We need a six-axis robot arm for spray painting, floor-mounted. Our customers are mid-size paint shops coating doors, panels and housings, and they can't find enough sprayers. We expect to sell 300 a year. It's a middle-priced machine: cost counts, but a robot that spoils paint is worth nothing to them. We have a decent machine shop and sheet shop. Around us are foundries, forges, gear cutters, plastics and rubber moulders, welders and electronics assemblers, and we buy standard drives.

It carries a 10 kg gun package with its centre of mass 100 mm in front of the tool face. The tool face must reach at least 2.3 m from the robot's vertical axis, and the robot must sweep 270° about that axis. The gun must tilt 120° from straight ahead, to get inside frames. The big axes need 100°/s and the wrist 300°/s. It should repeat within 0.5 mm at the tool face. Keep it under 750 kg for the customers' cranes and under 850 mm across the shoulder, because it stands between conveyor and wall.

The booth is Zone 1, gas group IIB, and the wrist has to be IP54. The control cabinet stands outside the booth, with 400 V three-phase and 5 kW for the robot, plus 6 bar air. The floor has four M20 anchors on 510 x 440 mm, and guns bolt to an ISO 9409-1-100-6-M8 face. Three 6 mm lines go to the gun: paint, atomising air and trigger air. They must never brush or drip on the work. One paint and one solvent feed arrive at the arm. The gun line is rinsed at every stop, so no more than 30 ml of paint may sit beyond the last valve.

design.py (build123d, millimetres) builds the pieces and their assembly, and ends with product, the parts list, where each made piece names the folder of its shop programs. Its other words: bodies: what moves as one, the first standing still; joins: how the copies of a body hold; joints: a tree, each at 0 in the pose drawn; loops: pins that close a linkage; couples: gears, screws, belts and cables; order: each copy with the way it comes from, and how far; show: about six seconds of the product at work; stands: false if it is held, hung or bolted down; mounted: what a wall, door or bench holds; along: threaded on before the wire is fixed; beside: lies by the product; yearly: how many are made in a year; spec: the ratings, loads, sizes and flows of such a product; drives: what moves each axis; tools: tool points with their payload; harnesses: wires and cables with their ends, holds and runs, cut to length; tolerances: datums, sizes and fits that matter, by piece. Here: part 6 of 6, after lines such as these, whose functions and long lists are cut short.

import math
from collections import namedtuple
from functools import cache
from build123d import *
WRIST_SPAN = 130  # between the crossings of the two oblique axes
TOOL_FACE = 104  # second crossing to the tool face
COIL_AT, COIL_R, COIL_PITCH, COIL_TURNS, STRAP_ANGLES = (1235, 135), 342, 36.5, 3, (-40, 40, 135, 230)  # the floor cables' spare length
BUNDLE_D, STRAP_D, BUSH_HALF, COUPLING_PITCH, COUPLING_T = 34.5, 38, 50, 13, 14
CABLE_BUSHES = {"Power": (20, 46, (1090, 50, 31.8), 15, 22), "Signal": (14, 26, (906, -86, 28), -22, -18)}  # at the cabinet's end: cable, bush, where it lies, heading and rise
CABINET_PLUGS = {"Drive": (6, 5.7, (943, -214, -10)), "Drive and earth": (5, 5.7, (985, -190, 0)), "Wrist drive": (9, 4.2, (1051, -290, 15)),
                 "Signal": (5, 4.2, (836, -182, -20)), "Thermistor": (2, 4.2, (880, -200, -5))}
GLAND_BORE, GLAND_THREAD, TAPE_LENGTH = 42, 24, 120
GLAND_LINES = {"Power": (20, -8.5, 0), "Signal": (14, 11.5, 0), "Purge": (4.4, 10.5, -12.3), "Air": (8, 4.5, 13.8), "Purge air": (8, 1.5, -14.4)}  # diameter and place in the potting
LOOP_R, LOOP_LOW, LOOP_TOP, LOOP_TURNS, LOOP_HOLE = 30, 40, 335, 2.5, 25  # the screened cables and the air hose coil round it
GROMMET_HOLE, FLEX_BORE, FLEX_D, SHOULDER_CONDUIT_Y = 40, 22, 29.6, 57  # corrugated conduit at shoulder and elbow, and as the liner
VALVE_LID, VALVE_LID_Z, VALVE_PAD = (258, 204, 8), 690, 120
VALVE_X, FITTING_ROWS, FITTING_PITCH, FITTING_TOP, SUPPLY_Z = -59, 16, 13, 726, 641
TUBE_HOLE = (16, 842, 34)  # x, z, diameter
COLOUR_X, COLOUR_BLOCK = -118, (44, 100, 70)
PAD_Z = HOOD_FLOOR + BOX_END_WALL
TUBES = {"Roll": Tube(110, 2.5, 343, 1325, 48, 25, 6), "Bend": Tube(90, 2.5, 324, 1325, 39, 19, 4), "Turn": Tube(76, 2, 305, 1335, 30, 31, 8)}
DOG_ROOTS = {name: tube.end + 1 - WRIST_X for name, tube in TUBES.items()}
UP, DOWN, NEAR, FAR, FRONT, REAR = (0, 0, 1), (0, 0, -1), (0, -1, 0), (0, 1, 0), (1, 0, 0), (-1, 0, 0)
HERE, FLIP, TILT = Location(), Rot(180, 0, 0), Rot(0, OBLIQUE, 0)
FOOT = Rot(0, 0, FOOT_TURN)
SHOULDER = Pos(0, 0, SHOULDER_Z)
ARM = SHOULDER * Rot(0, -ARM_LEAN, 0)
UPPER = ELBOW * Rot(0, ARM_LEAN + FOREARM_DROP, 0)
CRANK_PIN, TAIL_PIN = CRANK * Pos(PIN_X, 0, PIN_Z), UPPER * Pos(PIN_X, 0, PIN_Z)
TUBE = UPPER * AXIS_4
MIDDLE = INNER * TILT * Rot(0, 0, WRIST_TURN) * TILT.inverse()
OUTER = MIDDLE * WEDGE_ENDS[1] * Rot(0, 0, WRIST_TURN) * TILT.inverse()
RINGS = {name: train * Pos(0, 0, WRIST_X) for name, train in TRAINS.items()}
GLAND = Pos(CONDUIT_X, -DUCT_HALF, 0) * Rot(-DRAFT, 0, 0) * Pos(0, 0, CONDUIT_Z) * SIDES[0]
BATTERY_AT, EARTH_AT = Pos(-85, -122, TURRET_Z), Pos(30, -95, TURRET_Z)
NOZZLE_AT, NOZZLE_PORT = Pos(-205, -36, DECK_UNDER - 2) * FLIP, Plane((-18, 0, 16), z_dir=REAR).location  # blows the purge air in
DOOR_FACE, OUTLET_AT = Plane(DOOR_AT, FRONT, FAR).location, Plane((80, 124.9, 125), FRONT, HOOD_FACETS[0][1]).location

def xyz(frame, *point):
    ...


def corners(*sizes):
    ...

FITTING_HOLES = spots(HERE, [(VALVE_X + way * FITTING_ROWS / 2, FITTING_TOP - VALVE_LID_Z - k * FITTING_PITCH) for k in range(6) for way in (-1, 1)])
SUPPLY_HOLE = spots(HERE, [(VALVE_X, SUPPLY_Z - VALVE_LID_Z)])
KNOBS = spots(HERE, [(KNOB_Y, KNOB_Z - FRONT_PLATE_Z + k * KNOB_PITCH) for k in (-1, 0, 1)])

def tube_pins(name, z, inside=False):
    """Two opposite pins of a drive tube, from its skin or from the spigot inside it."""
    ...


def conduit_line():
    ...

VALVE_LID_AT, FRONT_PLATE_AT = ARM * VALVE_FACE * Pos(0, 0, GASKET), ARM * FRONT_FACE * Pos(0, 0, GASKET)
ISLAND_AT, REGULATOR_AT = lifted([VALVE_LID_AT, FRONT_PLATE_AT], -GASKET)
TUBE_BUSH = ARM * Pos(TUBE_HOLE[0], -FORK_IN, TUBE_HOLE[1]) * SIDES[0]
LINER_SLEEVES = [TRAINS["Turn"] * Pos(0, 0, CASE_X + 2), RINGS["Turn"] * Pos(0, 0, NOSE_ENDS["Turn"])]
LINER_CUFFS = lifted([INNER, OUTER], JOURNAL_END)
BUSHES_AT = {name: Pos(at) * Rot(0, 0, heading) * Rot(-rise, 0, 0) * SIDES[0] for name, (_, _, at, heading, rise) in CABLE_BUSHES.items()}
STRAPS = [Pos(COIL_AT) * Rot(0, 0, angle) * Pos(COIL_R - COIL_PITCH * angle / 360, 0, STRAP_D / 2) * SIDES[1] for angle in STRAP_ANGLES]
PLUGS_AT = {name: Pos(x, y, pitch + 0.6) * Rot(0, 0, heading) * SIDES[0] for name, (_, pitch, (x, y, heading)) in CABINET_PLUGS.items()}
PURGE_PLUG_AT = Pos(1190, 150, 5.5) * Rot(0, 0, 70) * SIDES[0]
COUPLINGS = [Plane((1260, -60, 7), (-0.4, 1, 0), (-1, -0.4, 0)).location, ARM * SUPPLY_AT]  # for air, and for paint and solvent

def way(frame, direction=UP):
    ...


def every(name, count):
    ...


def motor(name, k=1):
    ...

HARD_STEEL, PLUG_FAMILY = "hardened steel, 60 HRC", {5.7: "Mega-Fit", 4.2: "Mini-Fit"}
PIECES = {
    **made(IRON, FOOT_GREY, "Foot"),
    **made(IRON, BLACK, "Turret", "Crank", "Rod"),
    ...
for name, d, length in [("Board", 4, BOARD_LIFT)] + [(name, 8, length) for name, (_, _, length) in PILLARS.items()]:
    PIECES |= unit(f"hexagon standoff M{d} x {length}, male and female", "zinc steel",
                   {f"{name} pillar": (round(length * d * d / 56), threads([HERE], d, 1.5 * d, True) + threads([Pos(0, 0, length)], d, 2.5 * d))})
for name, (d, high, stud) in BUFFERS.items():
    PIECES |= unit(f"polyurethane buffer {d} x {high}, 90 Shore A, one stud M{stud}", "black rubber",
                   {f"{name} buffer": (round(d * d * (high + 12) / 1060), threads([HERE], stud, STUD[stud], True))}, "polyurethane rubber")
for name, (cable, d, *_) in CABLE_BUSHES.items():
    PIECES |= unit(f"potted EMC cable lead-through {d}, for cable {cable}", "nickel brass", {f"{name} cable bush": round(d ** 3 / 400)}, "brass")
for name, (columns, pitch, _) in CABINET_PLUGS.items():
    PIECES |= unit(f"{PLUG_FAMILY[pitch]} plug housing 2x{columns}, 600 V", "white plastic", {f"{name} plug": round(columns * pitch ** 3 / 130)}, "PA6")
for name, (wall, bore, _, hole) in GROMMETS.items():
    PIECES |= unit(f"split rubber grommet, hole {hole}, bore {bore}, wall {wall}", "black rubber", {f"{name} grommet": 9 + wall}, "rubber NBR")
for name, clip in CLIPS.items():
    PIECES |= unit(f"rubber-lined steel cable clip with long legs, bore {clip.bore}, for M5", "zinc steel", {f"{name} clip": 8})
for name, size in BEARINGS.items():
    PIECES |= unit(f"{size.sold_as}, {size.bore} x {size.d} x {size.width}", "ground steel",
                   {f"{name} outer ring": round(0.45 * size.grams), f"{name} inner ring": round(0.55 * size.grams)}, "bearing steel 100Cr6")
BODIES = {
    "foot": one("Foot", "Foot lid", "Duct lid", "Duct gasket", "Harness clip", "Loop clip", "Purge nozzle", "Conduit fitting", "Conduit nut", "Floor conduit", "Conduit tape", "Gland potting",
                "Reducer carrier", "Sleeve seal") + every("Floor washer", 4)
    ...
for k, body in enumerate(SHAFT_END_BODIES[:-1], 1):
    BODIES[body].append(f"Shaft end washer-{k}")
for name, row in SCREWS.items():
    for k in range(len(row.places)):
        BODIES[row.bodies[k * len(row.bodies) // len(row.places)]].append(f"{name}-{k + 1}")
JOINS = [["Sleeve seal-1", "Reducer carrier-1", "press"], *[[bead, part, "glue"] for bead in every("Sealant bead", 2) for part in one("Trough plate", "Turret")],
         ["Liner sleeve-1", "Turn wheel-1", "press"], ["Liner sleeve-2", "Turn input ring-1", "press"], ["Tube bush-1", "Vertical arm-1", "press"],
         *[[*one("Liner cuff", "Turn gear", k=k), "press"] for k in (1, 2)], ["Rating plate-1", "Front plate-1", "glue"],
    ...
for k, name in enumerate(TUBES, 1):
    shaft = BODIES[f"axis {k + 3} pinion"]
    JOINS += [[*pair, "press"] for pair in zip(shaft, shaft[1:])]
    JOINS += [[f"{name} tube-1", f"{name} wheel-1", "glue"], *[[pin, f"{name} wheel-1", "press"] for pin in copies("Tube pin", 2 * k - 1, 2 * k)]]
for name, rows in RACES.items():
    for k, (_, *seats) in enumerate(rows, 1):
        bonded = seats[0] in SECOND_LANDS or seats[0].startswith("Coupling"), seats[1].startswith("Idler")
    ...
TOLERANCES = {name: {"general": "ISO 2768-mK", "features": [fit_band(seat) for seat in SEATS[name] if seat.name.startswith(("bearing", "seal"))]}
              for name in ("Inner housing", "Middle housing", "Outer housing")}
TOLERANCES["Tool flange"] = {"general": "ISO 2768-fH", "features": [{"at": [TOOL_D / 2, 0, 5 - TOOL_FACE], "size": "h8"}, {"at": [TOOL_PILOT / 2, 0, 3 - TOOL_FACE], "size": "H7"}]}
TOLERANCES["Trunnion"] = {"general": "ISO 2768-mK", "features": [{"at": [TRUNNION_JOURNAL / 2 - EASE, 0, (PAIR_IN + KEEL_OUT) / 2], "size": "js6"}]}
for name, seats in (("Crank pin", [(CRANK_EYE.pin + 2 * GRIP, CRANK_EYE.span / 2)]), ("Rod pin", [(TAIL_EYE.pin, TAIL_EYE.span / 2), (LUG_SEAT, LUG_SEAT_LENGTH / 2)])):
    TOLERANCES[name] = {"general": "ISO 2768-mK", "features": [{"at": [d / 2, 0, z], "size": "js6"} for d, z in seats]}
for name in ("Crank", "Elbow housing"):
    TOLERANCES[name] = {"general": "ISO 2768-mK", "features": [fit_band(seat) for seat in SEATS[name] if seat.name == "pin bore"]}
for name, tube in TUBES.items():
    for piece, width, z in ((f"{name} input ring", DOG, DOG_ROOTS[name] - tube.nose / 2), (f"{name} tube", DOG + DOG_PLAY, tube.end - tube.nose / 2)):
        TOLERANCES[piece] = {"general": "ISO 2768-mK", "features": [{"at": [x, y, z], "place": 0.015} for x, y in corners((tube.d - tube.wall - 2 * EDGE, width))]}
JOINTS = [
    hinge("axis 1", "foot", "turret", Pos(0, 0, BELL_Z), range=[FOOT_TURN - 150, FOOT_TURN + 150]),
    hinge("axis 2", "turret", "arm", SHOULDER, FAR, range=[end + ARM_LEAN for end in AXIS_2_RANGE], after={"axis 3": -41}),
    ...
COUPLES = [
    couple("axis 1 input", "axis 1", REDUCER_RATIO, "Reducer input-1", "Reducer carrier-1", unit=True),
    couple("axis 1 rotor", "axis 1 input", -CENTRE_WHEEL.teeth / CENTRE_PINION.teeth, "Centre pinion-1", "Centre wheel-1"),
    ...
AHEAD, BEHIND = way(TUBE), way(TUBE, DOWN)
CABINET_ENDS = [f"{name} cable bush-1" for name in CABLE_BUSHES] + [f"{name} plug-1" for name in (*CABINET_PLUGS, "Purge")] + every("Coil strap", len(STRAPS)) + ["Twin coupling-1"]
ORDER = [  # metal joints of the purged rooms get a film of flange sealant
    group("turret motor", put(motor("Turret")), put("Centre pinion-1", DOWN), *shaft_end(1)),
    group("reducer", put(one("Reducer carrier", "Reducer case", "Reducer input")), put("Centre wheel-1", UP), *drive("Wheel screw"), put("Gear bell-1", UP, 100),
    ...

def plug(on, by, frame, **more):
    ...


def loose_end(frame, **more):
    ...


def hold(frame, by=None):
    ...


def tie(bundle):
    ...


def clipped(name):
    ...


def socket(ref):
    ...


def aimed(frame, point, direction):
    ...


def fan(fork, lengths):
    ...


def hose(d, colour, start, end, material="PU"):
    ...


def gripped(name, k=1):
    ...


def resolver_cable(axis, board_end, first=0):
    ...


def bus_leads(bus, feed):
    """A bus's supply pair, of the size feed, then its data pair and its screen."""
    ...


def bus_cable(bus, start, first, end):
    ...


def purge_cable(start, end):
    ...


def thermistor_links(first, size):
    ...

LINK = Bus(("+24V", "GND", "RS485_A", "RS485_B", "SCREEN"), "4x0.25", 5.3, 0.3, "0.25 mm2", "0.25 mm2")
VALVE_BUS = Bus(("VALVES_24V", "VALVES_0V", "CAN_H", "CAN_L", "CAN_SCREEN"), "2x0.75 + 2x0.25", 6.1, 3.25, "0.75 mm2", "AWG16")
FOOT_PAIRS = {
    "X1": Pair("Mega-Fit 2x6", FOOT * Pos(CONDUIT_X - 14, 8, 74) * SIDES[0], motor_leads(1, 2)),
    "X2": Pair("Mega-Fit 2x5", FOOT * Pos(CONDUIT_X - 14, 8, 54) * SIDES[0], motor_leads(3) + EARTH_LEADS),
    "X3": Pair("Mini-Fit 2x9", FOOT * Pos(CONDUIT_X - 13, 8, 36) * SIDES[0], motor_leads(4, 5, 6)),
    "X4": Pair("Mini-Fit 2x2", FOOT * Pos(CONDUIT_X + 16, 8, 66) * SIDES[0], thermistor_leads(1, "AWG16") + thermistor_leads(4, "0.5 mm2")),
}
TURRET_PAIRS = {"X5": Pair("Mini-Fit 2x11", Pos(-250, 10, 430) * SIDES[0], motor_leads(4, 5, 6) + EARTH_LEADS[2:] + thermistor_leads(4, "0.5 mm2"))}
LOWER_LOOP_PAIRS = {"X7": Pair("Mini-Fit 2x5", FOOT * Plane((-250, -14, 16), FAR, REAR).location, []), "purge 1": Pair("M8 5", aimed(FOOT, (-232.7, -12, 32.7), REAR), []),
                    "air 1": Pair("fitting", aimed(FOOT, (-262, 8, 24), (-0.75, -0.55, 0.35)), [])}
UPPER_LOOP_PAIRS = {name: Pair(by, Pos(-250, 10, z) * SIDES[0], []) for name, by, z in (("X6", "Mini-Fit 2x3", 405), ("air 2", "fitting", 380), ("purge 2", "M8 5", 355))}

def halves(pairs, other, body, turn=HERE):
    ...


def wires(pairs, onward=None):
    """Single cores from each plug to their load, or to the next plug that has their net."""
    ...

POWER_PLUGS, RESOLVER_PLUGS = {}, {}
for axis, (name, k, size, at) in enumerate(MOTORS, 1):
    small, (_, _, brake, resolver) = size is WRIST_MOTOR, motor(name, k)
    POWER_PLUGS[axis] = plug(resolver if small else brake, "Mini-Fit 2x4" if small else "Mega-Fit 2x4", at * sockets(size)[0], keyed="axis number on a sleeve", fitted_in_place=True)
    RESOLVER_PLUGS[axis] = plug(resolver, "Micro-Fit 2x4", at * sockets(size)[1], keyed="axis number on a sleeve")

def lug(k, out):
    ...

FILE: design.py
# Only fine-stranded single cores lie on axis 1, loose side by side, so each twists by itself: 480 degrees a metre, of the 690 that the thickest bears.
# They and the loop are laid with axis 1 at the middle of its range.
BASE_HARNESS = {
    "name": "Base", "after": "Clip screw-1",
    "ends": {**halves(FOOT_PAIRS, "Floor", "foot", FLIP), **halves(TURRET_PAIRS, "Arm", "turret"), "motor 1": POWER_PLUGS[1],
             **{f"motor {axis}": POWER_PLUGS[axis] | {"after": "@wrist"} for axis in (2, 3)}, "turret earth": lug(1, (-0.94, 0, 0.34)), "foot earth": lug(2, (-0.94, 0, 0.34))},
    "holds": {"clip": clipped("Harness"), "duct fork": hold(aimed(FOOT, (-235, 42, 26), (1, -0.4, 0))), "bracket": gripped("Bracket"),
              "trough": tie(13) | {"after": "@trough"}, "board fork": hold(aimed(HERE, (-150, -22, 436), (-1, -0.7, -0.4)))},
    "runs": [*fan("duct fork", {"X1": 112, "X2": 104, "X3": 96, "X4": 85, "foot earth": 66, "clip": 85}),
             ["clip", 500, xyz(FOOT, -60, 4, 30), [-8, -5, 70], [0, 0, 160], [0, 0, 280], "bracket"],
             ["bracket", 80, "motor 1"], ["bracket", 265, [0, -50, 380], [-15, -80, 265], "turret earth"], {"via": ["bracket", 130, "trough", 68, "board fork"], "cover": "ties"},
             ["board fork", 170, [-150, -90, 385], "motor 2"], ["board fork", 200, [-150, 70, 385], "motor 3"], ["board fork", 120, "X5"]],
    "wires": wires(FOOT_PAIRS, TURRET_PAIRS) + thermistor_links(1, "AWG16"),
}

# The hose and the three screened cables lie round them in a loose coil, which winds up and opens as axis 1 turns: 180 degrees of twist a metre, of the 225 that the hose bears.
LOOP_STEPS = round(8 * LOOP_TURNS)
LOOP_WAY = [xyz(FOOT * Rot(0, 0, 45 * k - 90), LOOP_R, 0, LOOP_LOW + (LOOP_TOP - LOOP_LOW) * k / (LOOP_STEPS + 1)) for k in range(LOOP_STEPS + 1)]
LOOP_HARNESS = {
    "name": "Loop", "after": "Clip screw-2",
    "ends": {**halves(LOWER_LOOP_PAIRS, "Floor", "foot", FLIP), **halves(UPPER_LOOP_PAIRS, "Arm", "turret"), "link": socket("J1") | {"after": "@wrist"}},
    "holds": {"clip": clipped("Loop"), "bracket": gripped("Loop"), "fork": hold(aimed(HERE, (-150, -28, 345), (-1, -0.6, 0.2)))},
    "runs": [*fan("clip", {"X7": 84, "purge 1": 43, "air 1": 114}), ["clip", 790, *LOOP_WAY, "bracket"], {"via": ["bracket", 82, "fork"], "cover": "ties"},
             *fan("fork", {"X6": 140, "air 2": 130, "purge 2": 125, "link": 110})],
    "cables": [bus_cable(LINK, "X7", 0, "link"), bus_cable(VALVE_BUS, "X7", len(LINK.nets), "X6"), purge_cable("purge 1", "purge 2"), hose(8, "blue", "air 1", "air 2")],
}

FLEX = f"conduit {FLEX_BORE}"
ARM_HARNESS = {
    "name": "Arm", "after": "Shaft end screw-6",
    "ends": {**halves(TURRET_PAIRS, "Base", "turret", FLIP), **halves(UPPER_LOOP_PAIRS, "Loop", "turret", FLIP),
             **{f"{kind} {axis}": plugs[axis] | {"after": "@wrist"} for kind, plugs in (("motor", POWER_PLUGS), ("resolver", RESOLVER_PLUGS)) for axis in (4, 5, 6)},
             "wrist resolvers": socket("J5") | {"fitted_in_place": True}, "arm earth": lug(3, (0.94, 0, 0.34)),
             "purge outlet": plug("Purge outlet-1", "M8 5", aimed(UPPER * OUTLET_AT, (-24, 0, -34), REAR), fitted_in_place=True),
             "island": plug("Valve island-1", "Micro-Fit 2x3", aimed(ISLAND_AT, (VALVE_X + 28, -50, -42), FRONT)),
             "air": plug("Air regulator-1", "fitting", REGULATOR_AT * KNOBS[2] * Pos(0, 0, -34) * FLIP)},
    "holds": {"plug fork": hold(aimed(HERE, (-110, 58, 428), REAR)), "trough": gripped("Trough"), **{f"arm {k}": gripped("Conduit", k) for k in (1, 2, 3)},
              "arm fork": hold(ARM * Pos(36, 36, 390)), **{name: hold(aimed(UPPER, (4, y, 135), (0, y, 70))) for name, y in (("far fork", 44), ("near fork", -40))}},
    "runs": [*fan("plug fork", {"X5": 170, "X6": 170, "air 2": 180, "purge 2": 192, "wrist resolvers": 185}), {"via": ["plug fork", 135, "trough"], "cover": "ties"},
             {"via": ["trough", 395, xyz(SHOULDER, 5, SHOULDER_CONDUIT_Y, 10), "arm 1"], "cover": FLEX}, {"via": ["arm 1", 175, "arm fork", 420, "arm 2"], "cover": "ties"},
             {"via": ["arm 2", 285, xyz(ARM, 15, 8, 940), "arm 3"], "cover": FLEX}, *fan("arm 3", {"far fork": 74, "near fork": 82, "purge outlet": 134}),
             ["arm fork", 320, xyz(ARM, 35, -55, 590), "island"], *fan("arm fork", {"air": 135, "arm earth": 120}),
             *fan("far fork", {"motor 4": 140, "resolver 4": 125, "motor 5": 90, "resolver 5": 74}), *fan("near fork", {"motor 6": 90, "resolver 6": 80})],
    "wires": wires(TURRET_PAIRS) + thermistor_links(4, "0.5 mm2"),
    "cables": [bus_cable(VALVE_BUS, "X6", 0, "island"), purge_cable("purge 2", "purge outlet"), hose(8, "blue", "air 2", "air"),
               *[resolver_cable(axis, "wrist resolvers", 7 * (axis - 4)) for axis in (4, 5, 6)]],
}

# The two screened floor cables run from the plugs in the foot to the cabinet's; their cores lie free beyond the gland and beyond each potted bush.
BUS_LEADS = [lead for bus in (LINK, VALVE_BUS) for lead in bus_leads(bus, bus.floor_feed)]
FOOT_PLUGS = {"Power": {name: FOOT_PAIRS[name].leads for name in ("X1", "X2", "X3")}, "Signal": {"X7": BUS_LEADS, "X4": FOOT_PAIRS["X4"].leads}}
CABINET_MATES = dict(zip([*FOOT_PLUGS["Power"], *FOOT_PLUGS["Signal"]], CABINET_PLUGS))
FLOOR_CORES = {cable: {f"{CABINET_MATES[name]} plug-1": leads for name, leads in plugs.items()} for cable, plugs in FOOT_PLUGS.items()}


def free_cores(plugs, jacket):
    pins = [(lead, f"{name}.{pin}") for name, leads in plugs.items() for pin, lead in enumerate(leads, 1)]
    return [[lead.net, pin, f"{jacket}.{k}", f"{lead.size} {lead.colour} PTFE 600 V", lead.amps] for k, (lead, pin) in enumerate(pins, 1)]


def floor_cable(kind, name):
    return {"kind": kind, "d": CABLE_BUSHES[name][0], "from": f"{name} jacket", "to": name,
            "cores": [[lead.net, str(k), str(k), f"{lead.colour} {lead.size}", lead.amps] for k, lead in enumerate(sum(FLOOR_CORES[name].values(), []), 1)]}


FLOOR_WAY = [xyz(Pos(conduit_line() @ (k / 40))) for k in range(41)]
COIL_EYES = [(f"Coil strap-{k}", at * Pos(-COIL_PITCH * turn, 0), angle + 360 * turn) for turn in range(COIL_TURNS) for k, (at, angle) in enumerate(zip(STRAPS, STRAP_ANGLES), 1)]
COIL_HOLDS = {f"coil {angle}": hold(eye, strap) for strap, eye, angle in COIL_EYES[:-1]}
COIL_RUNS = [[f"coil {a}", math.ceil(math.radians(b - a) * (COIL_R - COIL_PITCH * (a + b) / 720)), f"coil {b}"] for (*_, a), (*_, b) in zip(COIL_EYES, COIL_EYES[1:-1])]
POTTED = {name: FOOT * GLAND * Pos(x, y, -GLAND_THREAD / 2) for name, (_, x, y) in GLAND_LINES.items()}
COIL_START, COIL_END = COIL_RUNS[0][0], COIL_RUNS[-1][-1]
FLOOR_HARNESS = {
    "name": "Floor", "after": CABINET_ENDS[0],
    "ends": {**halves(FOOT_PAIRS, "Base", "foot"), **halves(LOWER_LOOP_PAIRS, "Loop", "foot"), "purge nozzle": plug("Purge nozzle-1", "fitting", FOOT * NOZZLE_AT * NOZZLE_PORT),
             **{f"{name} jacket": hold(POTTED[name] * Pos(0, 0, -15), "strip") for name in CABLE_BUSHES}, "air unit": plug("Twin coupling-1", "fitting", COUPLINGS[0], pitch=COUPLING_PITCH),
             **{name: hold(at * Pos(0, 0, BUSH_HALF), "strip") | {"on": f"{name} cable bush-1"} for name, at in BUSHES_AT.items()},
             **{f"{name} plug-1": plug(f"{name} plug-1", f"{PLUG_FAMILY[pitch]} 2x{columns}", PLUGS_AT[name] * FLIP, drawn=f"{name} plug-1", fitted_in_place=True)
                for name, (columns, pitch, _) in CABINET_PLUGS.items()},
             "barriers": plug("Purge plug-1", "M8 5", PURGE_PLUG_AT * FLIP, drawn="Purge plug-1", fitted_in_place=True)},
    "holds": {**{f"{name} gland": hold(at, "Gland potting-1") | {"after": "Gland potting-1"} for name, at in POTTED.items()}, "spread": hold(aimed(HERE, FLOOR_WAY[2], conduit_line() % 0)),
              "mouth": hold(aimed(HERE, FLOOR_WAY[-1], conduit_line() % 1)), **COIL_HOLDS},
    "runs": [*fan("Power jacket", {"X1": 62, "X2": 55, "X3": 63, "Power gland": 15}), *fan("Signal jacket", {"X4": 60, "X7": 92, "Signal gland": 15}),
             ["Air gland", 106, "air 1"], ["Purge air gland", 108, "purge nozzle"], ["Purge gland", 80, "purge 1"], *fan("spread", {f"{name} gland": 165 for name in POTTED}),
             {"via": ["spread", 1634, *FLOOR_WAY[3:-1], "mouth"], "in": "Floor conduit-1"}, [COIL_END, 280, [1050, 240, 6], "barriers"],
             {"via": ["mouth", 208, COIL_START], "cover": "ties"}, *COIL_RUNS, [COIL_END, 605, xyz(COIL_EYES[-1][1]), "air unit"],
             *[[COIL_END, length, *[xyz(BUSHES_AT[name], 0, 0, -k * BUSH_HALF) for k in (2, 1, 0)], name] for name, length in (("Power", 350), ("Signal", 510))],
             *fan("Signal", dict.fromkeys(FLOOR_CORES["Signal"], 82)),
             *[{"via": ["Power", length, [1085, -110, 62], copy], "cover": "tape"} for copy, length in zip(FLOOR_CORES["Power"], (325, 280, 325))]],
    "wires": [wire for name in CABLE_BUSHES for wire in free_cores(FOOT_PLUGS[name], f"{name} jacket") + free_cores(FLOOR_CORES[name], name)],
    "cables": [floor_cable("39x1.5 screened servo cable 600 V, white", "Power"), floor_cable("10x0.25 + 2x0.5 + 4xAWG16 screened cable, twisted pairs, grey", "Signal"),
               purge_cable("purge 1", "barriers"), hose(8, "blue", "air 1", "air unit"), hose(8, "black", "purge nozzle", "air unit")],
}


def single(name, after, ends, via, **content):
    first, second = ends
    return {"name": name, "after": after, "ends": ends, "runs": [[first, *via, second]], **content}


def block_port(y, z, **more):
    return plug("Colour valve block-1", "fitting", aimed(UPPER, (COLOUR_X + COLOUR_BLOCK[0] / 2, y, PAD_Z + z), FRONT), fitted_in_place=True, **more) | {"row": FAR}


RESOLVER_WAYS = {1: [325, [-60, -50, 380], [20, -42, 420]], 2: [130], 3: [130]}
PILOT_STARTS = [plug(f"Pilot fitting-{k + 1}", "fitting", VALVE_LID_AT * FITTING_HOLES[k] * Pos(0, 0, VALVE_LID[2] + 17.5)) for k in (8, 10, 11)]
PILOT_STARTS.append(plug("Air fitting-1", "fitting", aimed(VALVE_LID_AT * SUPPLY_HOLE[0], (-22, 0, VALVE_LID[2] + 17), REAR)))
PILOT_ENDS = {"paint pilot": 69, "solvent pilot": 79, "trigger air": 69, "atomising air": 79}
PILOT_LOOPS = [[235, (-92, -172, 690), (-84, -158, 770)], [265, (-100, -176, 672), (-96, -156, 772)], [315, (-88, -184, 652), (-118, -166, 715), (-92, -156, 790)],
               [285, (-128, -147, 690), (-110, -146, 780)]]
TOOL_LINES = {"gun paint": (228, 0, -195), "gun air": (205, 60, -135), "gun trigger": (160, 100, -30)}  # free length, and where each end hangs off the tool flange
HARNESSES = [
    BASE_HARNESS, LOOP_HARNESS, ARM_HARNESS, FLOOR_HARNESS,
    *[single(f"Resolver {axis}", "@wrist", {"board": socket(f"J{axis + 1}") | {"keyed": "axis number on a sleeve"}, f"resolver {axis}": RESOLVER_PLUGS[axis]}, via,
             cables=[resolver_cable(axis, "board")]) for axis, via in RESOLVER_WAYS.items()],
    single("Battery", "Board screw-6", {"board": socket("J6"), "pack": plug("Backup battery-1", "lead", BATTERY_AT * Pos(-15, 0, 36), pitch=3)}, [145],
           wires=[["VBAT", "board.1", "pack.1", "AWG24 red", 0.05], ["GND", "board.2", "pack.2", "AWG24 black", 0.05]]),
    *[single(f"Island air {k + 1}", "@valve lid", {"island": plug("Valve island-1", "fitting", aimed(ISLAND_AT, (VALVE_X + 31, 30 - 15 * k, -19), FRONT)),
                                                  "regulator": plug("Air regulator-1", "fitting", aimed(REGULATOR_AT * knob, (19, 0, -24), FRONT))}, [length],
             cables=[hose(6, "blue", "regulator", "island")]) for k, (knob, length) in enumerate(zip(KNOBS, (495, 415, 335)))],
    {"name": "Pilot and paint tubes", "after": "Valve lid screw-8",
     "ends": {**{f"valve {k}": start for k, start in enumerate(PILOT_STARTS, 1)}, **{name: block_port(y - 21, z + 42) for name, (y, z) in zip(PILOT_ENDS, corners((10, 11)))},
              "paint and solvent": block_port(-24, 58, pitch=10), "supply": plug("Twin coupling-2", "fitting", COUPLINGS[1], pitch=COUPLING_PITCH)},
     "holds": {"outside": hold(aimed(ARM, (TUBE_HOLE[0] - 22, -140, TUBE_HOLE[1] - 14), (1, 0.8, 0.6))),
               "cheek": hold(TUBE_BUSH * Pos(0, 0, 5), "Tube bush-1"), "hood": gripped("Hose"), "front": clipped("Tube")},
     "runs": [*[[f"valve {k}", length, *[xyz(ARM, *point) for point in points], "outside"] for k, (length, *points) in enumerate(PILOT_LOOPS, 1)],
              ["outside", 61, "cheek", 305, xyz(ARM, -5, -24, 940), "hood"], *fan("hood", PILOT_ENDS),
              ["supply", 262, xyz(ARM, 160, 92, 804), "front", 365, xyz(ARM, 42, -10, 900), xyz(ARM, 16, -15, 985), "hood"], ["hood", 88, "paint and solvent"]],
     "cables": [*[hose(*(8, "white") if k == 4 else (6, "blue"), f"valve {k}", name) for k, name in enumerate(PILOT_ENDS, 1)], *2 * [hose(6, "black", "supply", "paint and solvent", "PTFE")]]},
    # The forearm's liner is clamped at the tunnel, and its two sleeves turn round it. The wrist has a liner of its own, of corrugated PTFE, which is fast in both cuffs:
    # its length holds it off the gears in every bend. The lines lie loose in both; solvent flushes the paint line through the gun.
    {"name": "Tool lines", "after": "Wrist screw-4",
     "ends": {"block": block_port(6, 64, pitch=9),
              **{name: loose_end(Pos((OUTER * Pos(0, y, -TOOL_FACE - 55)).position + (0, 0, z)), body="flange", fitted_in_place=True) for name, (_, y, z) in TOOL_LINES.items()}},
     "holds": {"tunnel": gripped("Conduit", 4), "liner end": hold(LINER_SLEEVES[1] * Pos(0, 0, 15), "Liner sleeve-2"),
               **{f"cuff {k}": hold(at * Pos(0, 0, 8), f"Liner cuff-{k}") for k, at in enumerate(LINER_CUFFS, 1)}, "tool fork": hold(OUTER * Pos(0, 0, -TOOL_FACE - 22))},
     "runs": [["block", 82, "tunnel"], {"via": ["tunnel", 1338, xyz(TUBE, 0, 0, 150), xyz(TUBE, 0, 0, 800), "liner end"], "cover": FLEX}, ["liner end", 34, "cuff 1"],
              {"via": ["cuff 1", 284, xyz(MIDDLE, 0, 0, WRIST_SPAN / 2), "cuff 2"], "cover": FLEX}, ["cuff 2", 49, "tool fork"], *[["tool fork", length, name] for name, (length, _, _) in TOOL_LINES.items()]],
     "cables": [hose(6, "black", "block", name, "PTFE") for name in TOOL_LINES]},
]

product = {
    "name": "Six-axis paint robot arm with hollow wrist",
    "yearly": 300,
    "pieces": PIECES,
    "bodies": BODIES,
    "joins": JOINS,
    "joints": JOINTS,
    "loops": [{"between": ["rod", "upper arm"], "at": xyz(TAIL_PIN), "axis": FAR},
              *[{"between": [f"{name.lower()} tube", f"{name.lower()} gear"], "type": "slot", "along": AHEAD,
                 "at": xyz(RINGS[name] * tube_pins(name, DOG_ROOTS[name] - TUBES[name].nose / 2, True)[0]), "axis": way(RINGS[name], FRONT)} for name in ("Bend", "Turn")]],
    "couples": COUPLES,
    "drives": [
        {"joint": "axis 1", "by": motor("Turret")[:2], "rated": 1050, "peak": 3100, "speed": 112, "brake": True},
        {"joint": "axis 2", "by": motor("Arm", 1)[:2], "rated": 1700, "peak": 5000, "speed": 112, "brake": True},
        {"joint": "axis 3", "by": motor("Arm", 2)[:2], "rated": 1700, "peak": 5000, "speed": 112, "brake": True},
        {"joint": "axis 4", "by": motor("Wrist", 1)[:2], "rated": 60, "peak": 120, "speed": 415, "brake": True},
        {"joint": "axis 5", "by": motor("Bend")[:2], "rated": 50, "peak": 100, "speed": 560, "brake": True, "with": "axis 4"},  # 640 degrees of bend a second near straight, 363 at 120 degrees
        {"joint": "axis 6", "by": motor("Wrist", 2)[:2], "rated": 40, "peak": 80, "speed": 560, "brake": True, "with": "axis 4"},  # 3300 rpm, at two thirds of the torque
    ],
    "tools": [{"on": "Tool flange-1", "at": xyz(OUTER, 0, 0, -TOOL_FACE), "payload_kg": 10}],
    "tolerances": TOLERANCES,
    "order": ORDER,
    "harnesses": HARNESSES,
    "show": [
        {"move": {"axis 1": -45, "axis 2": 45, "axis 3": -45, "axis 4": 0, "axis 5": 0, "axis 6": 0}, "seconds": 1.2},
        {"move": {"axis 1": 45, "axis 2": 45, "axis 3": -45, "axis 4": -30, "axis 5": 85, "axis 6": 90}, "seconds": 1.4},
        {"move": {"axis 1": 45, "axis 2": 76, "axis 3": -20, "axis 4": 60, "axis 5": 110, "axis 6": 180}, "seconds": 0.9},
        {"move": {"axis 1": -45, "axis 2": 76, "axis 3": -20, "axis 4": -60, "axis 5": -80, "axis 6": -90}, "seconds": 1.5},
        {"move": {"axis 1": 0, "axis 2": 0, "axis 3": 0, "axis 4": 0, "axis 5": 0, "axis 6": 0}, "seconds": 1.4},
    ],
    "stands": False,
    "beside": every("Coil strap", len(STRAPS)),
    "mounted": ["Foot-1", *every("Floor stud", 4)],  # the studs go on into the floor
    "spec": {"grams": 630000, "volts": 400, "watts": 5000, "ip": 54, "mates": [["Tool flange-1", "PCD 100"]],
             "flows": [{"of": "air", "bar": 6, "in": xyz(ISLAND_AT * SUPPLY_HOLE[0], 0, 0, -6), "out": xyz(VALVE_LID_AT * SUPPLY_HOLE[0], -19, 0, VALVE_LID[2] + 17), "bore": 3}]},
}
